Electricians who look after distribution panels need a cylindrical fuse link that protects a cable against both overload and short circuit. It goes into existing 22 x 58 holders and fuse disconnectors, either way round. After it blows, the electrician isolates the circuit, pulls the link out by its insulated middle without tools and fits a new one. It isn't repaired. Nothing may be expelled when it clears a fault.

It is a cheap consumable, bought by the box, so cost matters a great deal. About 500,000 are needed a year.

The maker presses small metal parts and fires its own technical ceramics. Its fired sizes stray by up to 1%, and any joining must be done from outside the body.

| Item | Target or limit |
|---|---|
| Holder | IEC 60269-2, size 22 x 58; end stops 59 to 60.5 mm apart |
| End contacts, diameter | 22.2 ± 0.1 mm |
| End contacts, length | 14.5 to 16.2 mm |
| Length over all | 58 mm, +0.1 / -2 |
| Rating | 16 A, 500 V AC, 50 Hz, class gG |
| Fault current to break | 50 kA |
| Peak let through at 50 kA | 4 kA at most |
| Overload | carries 20 A for 1 h; opens within 1 h at 25.6 A |
| Fast melting | in 0.1 s at 85 to 150 A |
| Loss at 16 A | 2.5 W at most |
| Creepage and clearance between contacts, blown | 14 mm at least |
| Mass, so that the clips hold it under vibration | 70 g at most |
| Storage | -40 to +70 °C |

The designer's answer:

## Three currents, one conductor

The same conductor has three duties:

- **16 A for years.** It may shed 2.5 W at most.
- **25.6 A for up to an hour.** It must open, yet 20 A must leave it whole. Bare copper melts at 1085 °C, far too hot for a slow overload inside a holder.
- **50 kA.** The current rises at √2 × 50,000 × 314 = 22 million A/s. The link must melt in a fraction of a millisecond, then hold its arcs and their pressure inside.

A plain strip thin enough for the third duty fails the first. To melt by 4 kA it may have about 0.11 mm² at most. Over 60 mm that is 0.0172 × 60 / 0.11 = 9.4 mΩ, which sheds 2.4 W cold and passes 2.5 W once it is 20 K warmer. So I use a wider ribbon with short necks, packed in quartz sand that cools the arcs.

## Closing the ends and reaching the ribbon

| Choice | Option | Result |
|---|---|---|
| End closure | One cap pressed over the ribbon's folded end | The 0.15 mm ribbon lifts the contact locally from 22.20 to 22.35 mm, over the limit |
| | Cap crimped into a groove in the ceramic | The groove is a place for cracks to start |
| | **Two nested caps, ribbon welded between their floors** | Round contact; the weld is made from outside before the outer cap goes on |
| Ribbon's route | Parallel to the axis, at one edge of the filling holes | Only 2.6 mm of sand beside the necks |
| | **Slantwise, between opposite edges** | At least 4 mm beside every neck; the middle lies on the axis |
| Tube | Alumina, same size | 11.1 cm³ × 3.9 = 43 g; the link reaches about 74 g |
| | **Steatite** | 11.1 × 2.7 = 30 g |

## From the contact inward

The holder fixes 22.2 mm across the contact, so I work inward from it. Taking off two outer walls of 0.5 mm, two inner walls of 0.35 mm and 0.032 mm of plating leaves a ground seat of 20.47 mm on the tube.

The inner cap's bore is 20.43 mm, an interference of 0.04. Fitted, it measures 21.17 mm, and the outer cap's bore is 21.10 mm, an interference of 0.07. Plating raises these to about 0.05 and 0.09. The outer cap is drawn to 22.10 mm and stretches to 22.20 as it goes on. Seat and four walls held to 0.01 mm each use 0.05 of the 0.1 allowed.

The fits stretch the copper by 0.2 to 0.4%, to about yield. The grip therefore changes little when a fit is tight. Hard copper bears this; 70/30 brass under such stress can season-crack.

With 250 MPa in the outer wall and friction of 0.2, the outer cap holds 250 × 0.5 / 10.6 × (π × 21.17 × 12.4) × 0.2 = 1.9 kN. Spread over its floor, that is 5.5 MPa.

## A tube that may stray by 1%

The body is 20.8 mm across. At 1% over it is 21.01 and still enters the 21.10 mm outer cap; at 1% under it is 20.59 and leaves 0.12 mm on the diameter to grind the seats.

The tube is 55.2 mm long. The gap between the two floors at each end must clear the welded tab, which is 0.15 mm thick, yet keep out sand grains of 0.3 to 0.5 mm. A fixed press stop that just clears the tab with the longest tube would leave 0.15 + 0.01 × 55.2 = 0.7 mm with the shortest. Grains could enter that and loosen the fill, and an arc in loose sand can burst the link.

So the capping press measures each link over its inner caps, beside the tabs, and closes it to 2 × (0.25 + 0.5) = 1.5 mm more. That leaves a gap of 0.25 mm at each end, whatever the tube's length. The link is then 57.4 mm long, or 56.85 to 57.95 mm with tubes 1% short or long.

The bore is 13 mm, which holds 7.3 ml of sand. The wall at the seat is 3.7 mm. At 5.5 MPa inside, its hoop stress is 5.5 × (10.235² + 6.5²) / (10.235² - 6.5²) = 13 MPa, low for steatite. The caps let go before the tube bursts, but that too would expel sand: the pressure at 50 kA must stay below 5.5 MPa, which isn't shown yet.

## Ribbon, necks and tin

The ribbon is copper, 2.4 x 0.15 mm. Silver would resist oxidation better, but the price rules it out. Four 2 mm holes and a middle slot of 10 x 2 mm each leave two webs of 0.2 mm. That is 0.06 mm², a sixth of the full section, and still wider than the strip is thick, so it punches cleanly.

- **Loss:** full ribbon, slot and round edges add up to 0.0172 × (42 / 0.36 + 8 / 0.06 + 5 × 20) = 6 mΩ. That is 1.5 W cold, and an estimated 2 W warm.
- **Short circuit:** the necks melt at about 80,000 × 0.06² = 290 A²s. The current has then reached ∛(3 × 290 × 22 million) = 2.7 kA.
- **Arcs:** tin divides the slot into two necks, so six arcs form in series. At about 100 V each they give 600 V.
- **Overload:** a tin preform, 3 x 1 x 1 mm, lies across the slot's webs. Tin melts at 232 °C and dissolves the copper under it: 0.5 mg of copper in 22 mg of tin.

Two vees, 2 mm high, take up the ribbon's growth when hot, which would otherwise strain the necks.

The ribbon folds over the straight edges of 7.4 mm square holes in the inner caps. The same holes let the sand in.

## Making half a million

| Piece | Material | Process | What it asks of the shape |
|---|---|---|---|
| Tube | Steatite | Extruded, cut and chamfered green, fired, seats ground in one centreless plunge | One bore, even wall, grinding stock |
| Outer cap, 2 | Copper, nickel plated | Blanked, drawn, redrawn, ironed, restruck, trimmed, tumbled | One strip thickness, straight wall, rounded corner |
| Inner cap, 2 | Copper, tinned | The same, but pierced before trimming | The hole comes after drawing |
| Element | Copper | Punched and bent from slit ribbon | Webs wider than the strip is thick; one tab left straight |

Turning the outer caps from bar would send nearly nine tenths of the copper to chips. The tin preform and the sand are bought.

## Threading, welding, filling

1. Press an inner cap onto each end of the tube until it bottoms, with the square holes in line.
2. Reflow the tin onto the ribbon between cold jaws, which stop it running along the webs.
3. Thread the ribbon through both holes until its bent tab lies on the first cap.
4. Pinch it to the far hole's edge, fold the other tab outward and spot weld both from outside.
5. Measure the length over the inner caps, then press on one outer cap, which adds 0.75 mm.
6. Pour in the sand from the open end, vibrate it and top it up.
7. Press on the second outer cap, which adds another 0.75 mm.

## Check against the brief

| Target | Verdict |
|---|---|
| Contact diameter | Met where backed: 22.20 mm. To be tested at the last 1 mm by the mouth and 0.35 mm beside the end corner, which aren't backed and may fall towards 22.11, only 0.01 above the limit; if any measure less than 22.10, the outer cap needs a lighter fit |
| Contact length | Met: 15 mm, within 14.5 to 16.2 |
| Length, holder stops | Met: 57.4 mm, at most 57.95 with the longest tube; the press must hold each gap within 0.05 mm, which keeps the longest link to 58.05, under the 58.1 allowed and 0.95 mm inside the closest stops |
| 16 A, 500 V, gG | To be tested |
| Break 50 kA, nothing expelled | To be tested |
| Peak let through | To be tested; 2.7 kA worked out at melting |
| 20 A and 25.6 A | To be tested |
| Melting in 0.1 s | To be tested; estimated at 130 A |
| Loss | To be tested; estimated at 2 W |
| Creepage and clearance | Met outside: 27 mm of plain ceramic against 14 asked, so no ribs are needed. To be tested inside, where the gap depends on how far the ribbon burns back |
| Mass | Met: 30 g tube, 19 g caps and 12 g sand make 61 g, under the 70 allowed; the 58 g entered in the specification must be corrected |
| Storage | Met by calculation: a 110 K swing takes 0.1% from an elastic stretch of about 0.2%, so half the grip remains |
| Either way round, no tools | Met either way round: both ends are alike. Fingers have 27 mm of bare tube to grip, but the pull that the clips ask for has still to be measured |
| Low cost | Not costed; material, plating and assembly time have to be priced before release |

The weak spots are these:

- **Arc voltage.** 600 V is above 500 V rms but below its 707 V peak. The arcs must lengthen as the ribbon burns back. How far the current climbs past 2.7 kA meanwhile has to be worked out against the 4 kA limit.
- **Overload margin.** In sand that conducts heat very well, the tin may reach only about 265 °C at 25.6 A. It is then molten but slow to dissolve copper. The sand's grade must be controlled.
- **Cap floor.** A 0.5 mm floor starts to dome at roughly 0.8 MPa, long before the cap slides. The breaking test must show that this is harmless.

design.py (build123d, millimetres) builds the pieces and their assembly, and ends with product, the parts list, where each made piece names the folder of its shop programs. Its other words: joins: how the copies of a body hold; order: each copy with the way it comes from, and how far; set: formed after fitting; yearly: how many are made in a year; spec: the ratings, loads, sizes and flows of such a product; tools: tool points with their payload; fills: oil, gas, sand, potting or vacuum in a vessel, not drawn.

FILE: design.py
"""Cylindrical fuse link 22 x 58, 16 A, 500 V, gG."""

from math import cos, pi, radians, sin, tan

from build123d import *


# Outer caps: they mate with the clips and stops of an IEC 60269-2 holder 22x58
LENGTH = 57.4  # the capping press follows each tube: 56.85 to 57.95 with tubes 1% short or long
CONTACT_D = 22.2  # fitted and plated; seat and walls hold 0.01 each, which takes 0.05 of the 0.1 allowed
CAP_L = 15
CAP_T = 0.5
CAP_R = 1.2
RIM_R = 0.15  # tumbled; it also leads the cap on
NICKEL_UM = 5

# Inner caps: they back the outer caps from corner to mouth
INNER_L = 13.2
INNER_T = 0.35
INNER_R = 0.8
TIN_UM = 3
FILL_HOLE_W = 7.4  # square, so that the ribbon folds over a straight edge
FILL_HOLE_R = 1.5

# The two press fits, worked inward from the contact; the caps have their sizes before fitting
PLATING = 4 * (NICKEL_UM + TIN_UM) / 1000  # on the diameter; it tightens the fits by 0.01 and 0.02
SEAT_D = round(CONTACT_D - PLATING - 2 * (CAP_T + INNER_T), 2)
SEAT_FIT = 0.04  # the inner cap on the seat
CAP_FIT = 0.07  # the outer cap on the fitted inner cap, whose swell is counted in
INNER_D = SEAT_D + 2 * INNER_T - SEAT_FIT
CAP_D = SEAT_D + 2 * (INNER_T + CAP_T) - CAP_FIT

# Tube: as fired, but for the two seats
TUBE_D = 20.8
END_GAP = 0.25  # between the caps' floors, held by the press: room for a tab, too narrow for grains of 0.3
TUBE_L = LENGTH - 2 * (CAP_T + END_GAP + INNER_T)
BODY_L = LENGTH - 2 * CAP_L + 1  # between the seats
BORE_D = 13
LEAD_IN = 0.8  # starts the inner cap and clears its corner

# Element: a ribbon that runs slantwise between the edges of the two filling holes
RIBBON_W = 2.4
RIBBON_T = 0.15  # 6 milliohms cold, just under 2 W warm at 16 A
SLANT = 7
TAB_L = 5
FOLD_R = 0.2
NECK_HOLE_D = 2  # leaves two webs of 0.2, a sixth of the section
NECKS = [side * x for side in (-1, 1) for x in (8, 16)]
SLOT_L = 10  # the long middle neck, hottest in an overload; the tin parts it in two, for six arcs in series
VEES = (-12, 12)  # they take up the hot ribbon's growth, which would else strain the necks
VEE_H = 2
SPAN = (TUBE_L + 2 * INNER_T + RIBBON_T) / cos(radians(SLANT))
TIP_X = SPAN / 2 + TAB_L * sin(radians(SLANT))
TIP_Z = TAB_L * cos(radians(SLANT))
RIBBON_PATH = [
    (-TIP_X, TIP_Z), (-SPAN / 2, 0),
    *[point for x in VEES for point in ((x - VEE_H, 0), (x, VEE_H), (x + VEE_H, 0))],
    (SPAN / 2, 0), (TIP_X, -TIP_Z),
]

# Overload spot: 22 mg of tin on 0.5 mg of the slot's webs; solid at 20 A, it eats through them at 25.6 A
SPOT_W = 3
SPOT_L = 1
SPOT_T = 1


def fired_tube():
    with BuildPart() as tube:
        Cylinder(TUBE_D / 2, TUBE_L)
        chamfer(tube.edges().filter_by(GeomType.CIRCLE), LEAD_IN)
        Hole(BORE_D / 2)
    return tube.part


def make_tube():
    with BuildPart() as tube:
        add(fired_tube())
        for side in (1, -1):
            with BuildSketch(Plane.XY.offset(side * BODY_L / 2)):
                Circle(TUBE_D)
                Circle(SEAT_D / 2, mode=Mode.SUBTRACT)
            extrude(amount=side * TUBE_L / 2, mode=Mode.SUBTRACT)
    return tube.part


def cup(diameter, length, wall, corner):
    """A drawn cup that stands on z = 0, with its mouth up."""
    with BuildPart() as shell:
        with BuildSketch():
            Circle(diameter / 2)
        extrude(amount=length)
        fillet(shell.edges().sort_by(Axis.Z)[0], corner)
        offset(amount=-wall, openings=shell.faces().sort_by(Axis.Z)[-1])
    return shell.part


def make_outer_cap():
    with BuildPart() as cap:
        add(cup(CAP_D, CAP_L, CAP_T, CAP_R))
        fillet(cap.edges().group_by(Axis.Z)[-1], RIM_R)
    return cap.part


def make_inner_cap():
    with BuildPart() as cap:
        add(cup(INNER_D, INNER_L, INNER_T, INNER_R))
        with BuildSketch():
            RectangleRounded(FILL_HOLE_W, FILL_HOLE_W, FILL_HOLE_R)
        extrude(amount=INNER_T, mode=Mode.SUBTRACT)
    return cap.part


def ribbon(points):
    """The punched ribbon along points (x, z): a tip, its folds, the other tip."""
    with BuildPart() as strip:
        with BuildLine(Plane.XZ) as path:
            FilletPolyline(*points, radius=FOLD_R + RIBBON_T / 2)
        with BuildSketch(Plane(path.line @ 0, x_dir=(0, 1, 0), z_dir=path.line % 0)):
            Rectangle(RIBBON_W, RIBBON_T)
        sweep()
        with Locations([(x, 0) for x in NECKS]):
            Hole(NECK_HOLE_D / 2)
        with BuildSketch():
            SlotOverall(SLOT_L, NECK_HOLE_D)
        extrude(amount=RIBBON_T, both=True, mode=Mode.SUBTRACT)
    return strip.part


def make_element():
    return ribbon(RIBBON_PATH)


def make_overload_spot():
    # The preform as bought; reflow rounds it to a bead about both webs
    with BuildPart() as spot:
        with BuildSketch():
            Rectangle(SPOT_L, SPOT_W)
        extrude(amount=SPOT_T)
    return spot.part


if __name__ == "__main__":
    middle = Location((0, 0, CAP_D / 2), (90, 0, 0))
    ends = [middle * Rot(0, turn, 0) for turn in (0, 180)]
    slanted = middle * Rot(0, SLANT - 90, 0)
    inner_cap, outer_cap = make_inner_cap(), make_outer_cap()
    assembly = Compound(children=[
        middle * make_tube(),  # Tube-1
        *[end * Pos(0, 0, -TUBE_L / 2 - INNER_T) * inner_cap for end in ends],  # Inner cap
        slanted * make_element(),  # Element-1
        slanted * Pos(0, 0, RIBBON_T / 2) * make_overload_spot(),  # Overload spot-1
        *[end * Pos(0, 0, -LENGTH / 2) * outer_cap for end in ends],  # Outer cap
    ])

product = {
    "name": "Cylindrical fuse link 22x58, 16 A, 500 V, gG",
    "yearly": 500000,
    "pieces": {
        "Tube": {"folder": "tube", "material": "ceramic steatite", "finish": "#e6e0d6 ceramic"},
        "Inner cap": {"folder": "inner_cap", "material": "copper ETP", "finish": "tin"},
        "Element": {"folder": "element", "material": "copper ETP", "finish": "copper", "set": True},
        "Overload spot": {"bought": f"solder preform Sn99.9, {SPOT_W} x {SPOT_L} x {SPOT_T}", "material": "tin", "finish": "tin", "grams": 0.02},
        "Outer cap": {"folder": "outer_cap", "material": "copper ETP", "finish": "nickel"},
    },
    "joins": [
        # Hard-drawn copper gives a little where a fit is tight, so the grip is alike, and it doesn't season-crack
        *[["Tube-1", f"Inner cap-{n}", "press"] for n in (1, 2)],
        *[[f"Inner cap-{n}", f"Outer cap-{n}", "press"] for n in (1, 2)],
        *[["Element-1", f"Inner cap-{n}", "weld"] for n in (1, 2)],  # spot welds, by twin electrodes from outside
        ["Overload spot-1", "Element-1", "solder"],  # reflowed by a short pulse, between cold jaws that keep the tin from running along the webs
    ],
    "order": [
        {"put": ["Tube-1"]},
        # Square pilots on the rams set the two filling holes in line
        {"put": ["Inner cap-1"], "from": [0, 1, 0], "travel": INNER_L + 2},
        {"put": ["Inner cap-2"], "from": [0, -1, 0], "travel": INNER_L + 2},
        {"group": "tinned element", "steps": [
            {"put": ["Element-1"]},
            {"put": ["Overload spot-1"], "from": [-1, 0, 0], "travel": 10},
        ]},
        # Threaded with vees and tin facing away from the hole's edge; a finger in the hole then pinches the
        # ribbon to that edge, so that no neck is strained as the far tab is folded; both tabs are welded
        {"put": ["@tinned element"], "from": [tan(radians(SLANT)), -1, 0], "travel": LENGTH + 2 * TAB_L},
        {"put": ["Outer cap-1"], "from": [0, 1, 0], "travel": CAP_L + 2},
        # The sand is vibrated in here, through the open filling hole; a fill has no step of its own
        {"put": ["Outer cap-2"], "from": [0, -1, 0], "travel": CAP_L + 2},
    ],
    "fills": [{"in": "Tube-1", "of": "quartz sand", "litres": round(pi * BORE_D**2 / 4 * TUBE_L / 1e6, 4)}],
    "spec": {
        "size": [CONTACT_D, LENGTH, CONTACT_D], "grams": 58,
        "volts": 500, "amps": 16, "hz": 50, "ka": 50, "watts_lost": 2,  # ratings that a type test has still to prove
        "mates": [[f"Outer cap-{n}", "fuse 22x58"] for n in (1, 2)],
        "swap": {"pull": [0, 0, 1], "grip": "Tube-1", "live": False, "tools": False},
    },
}
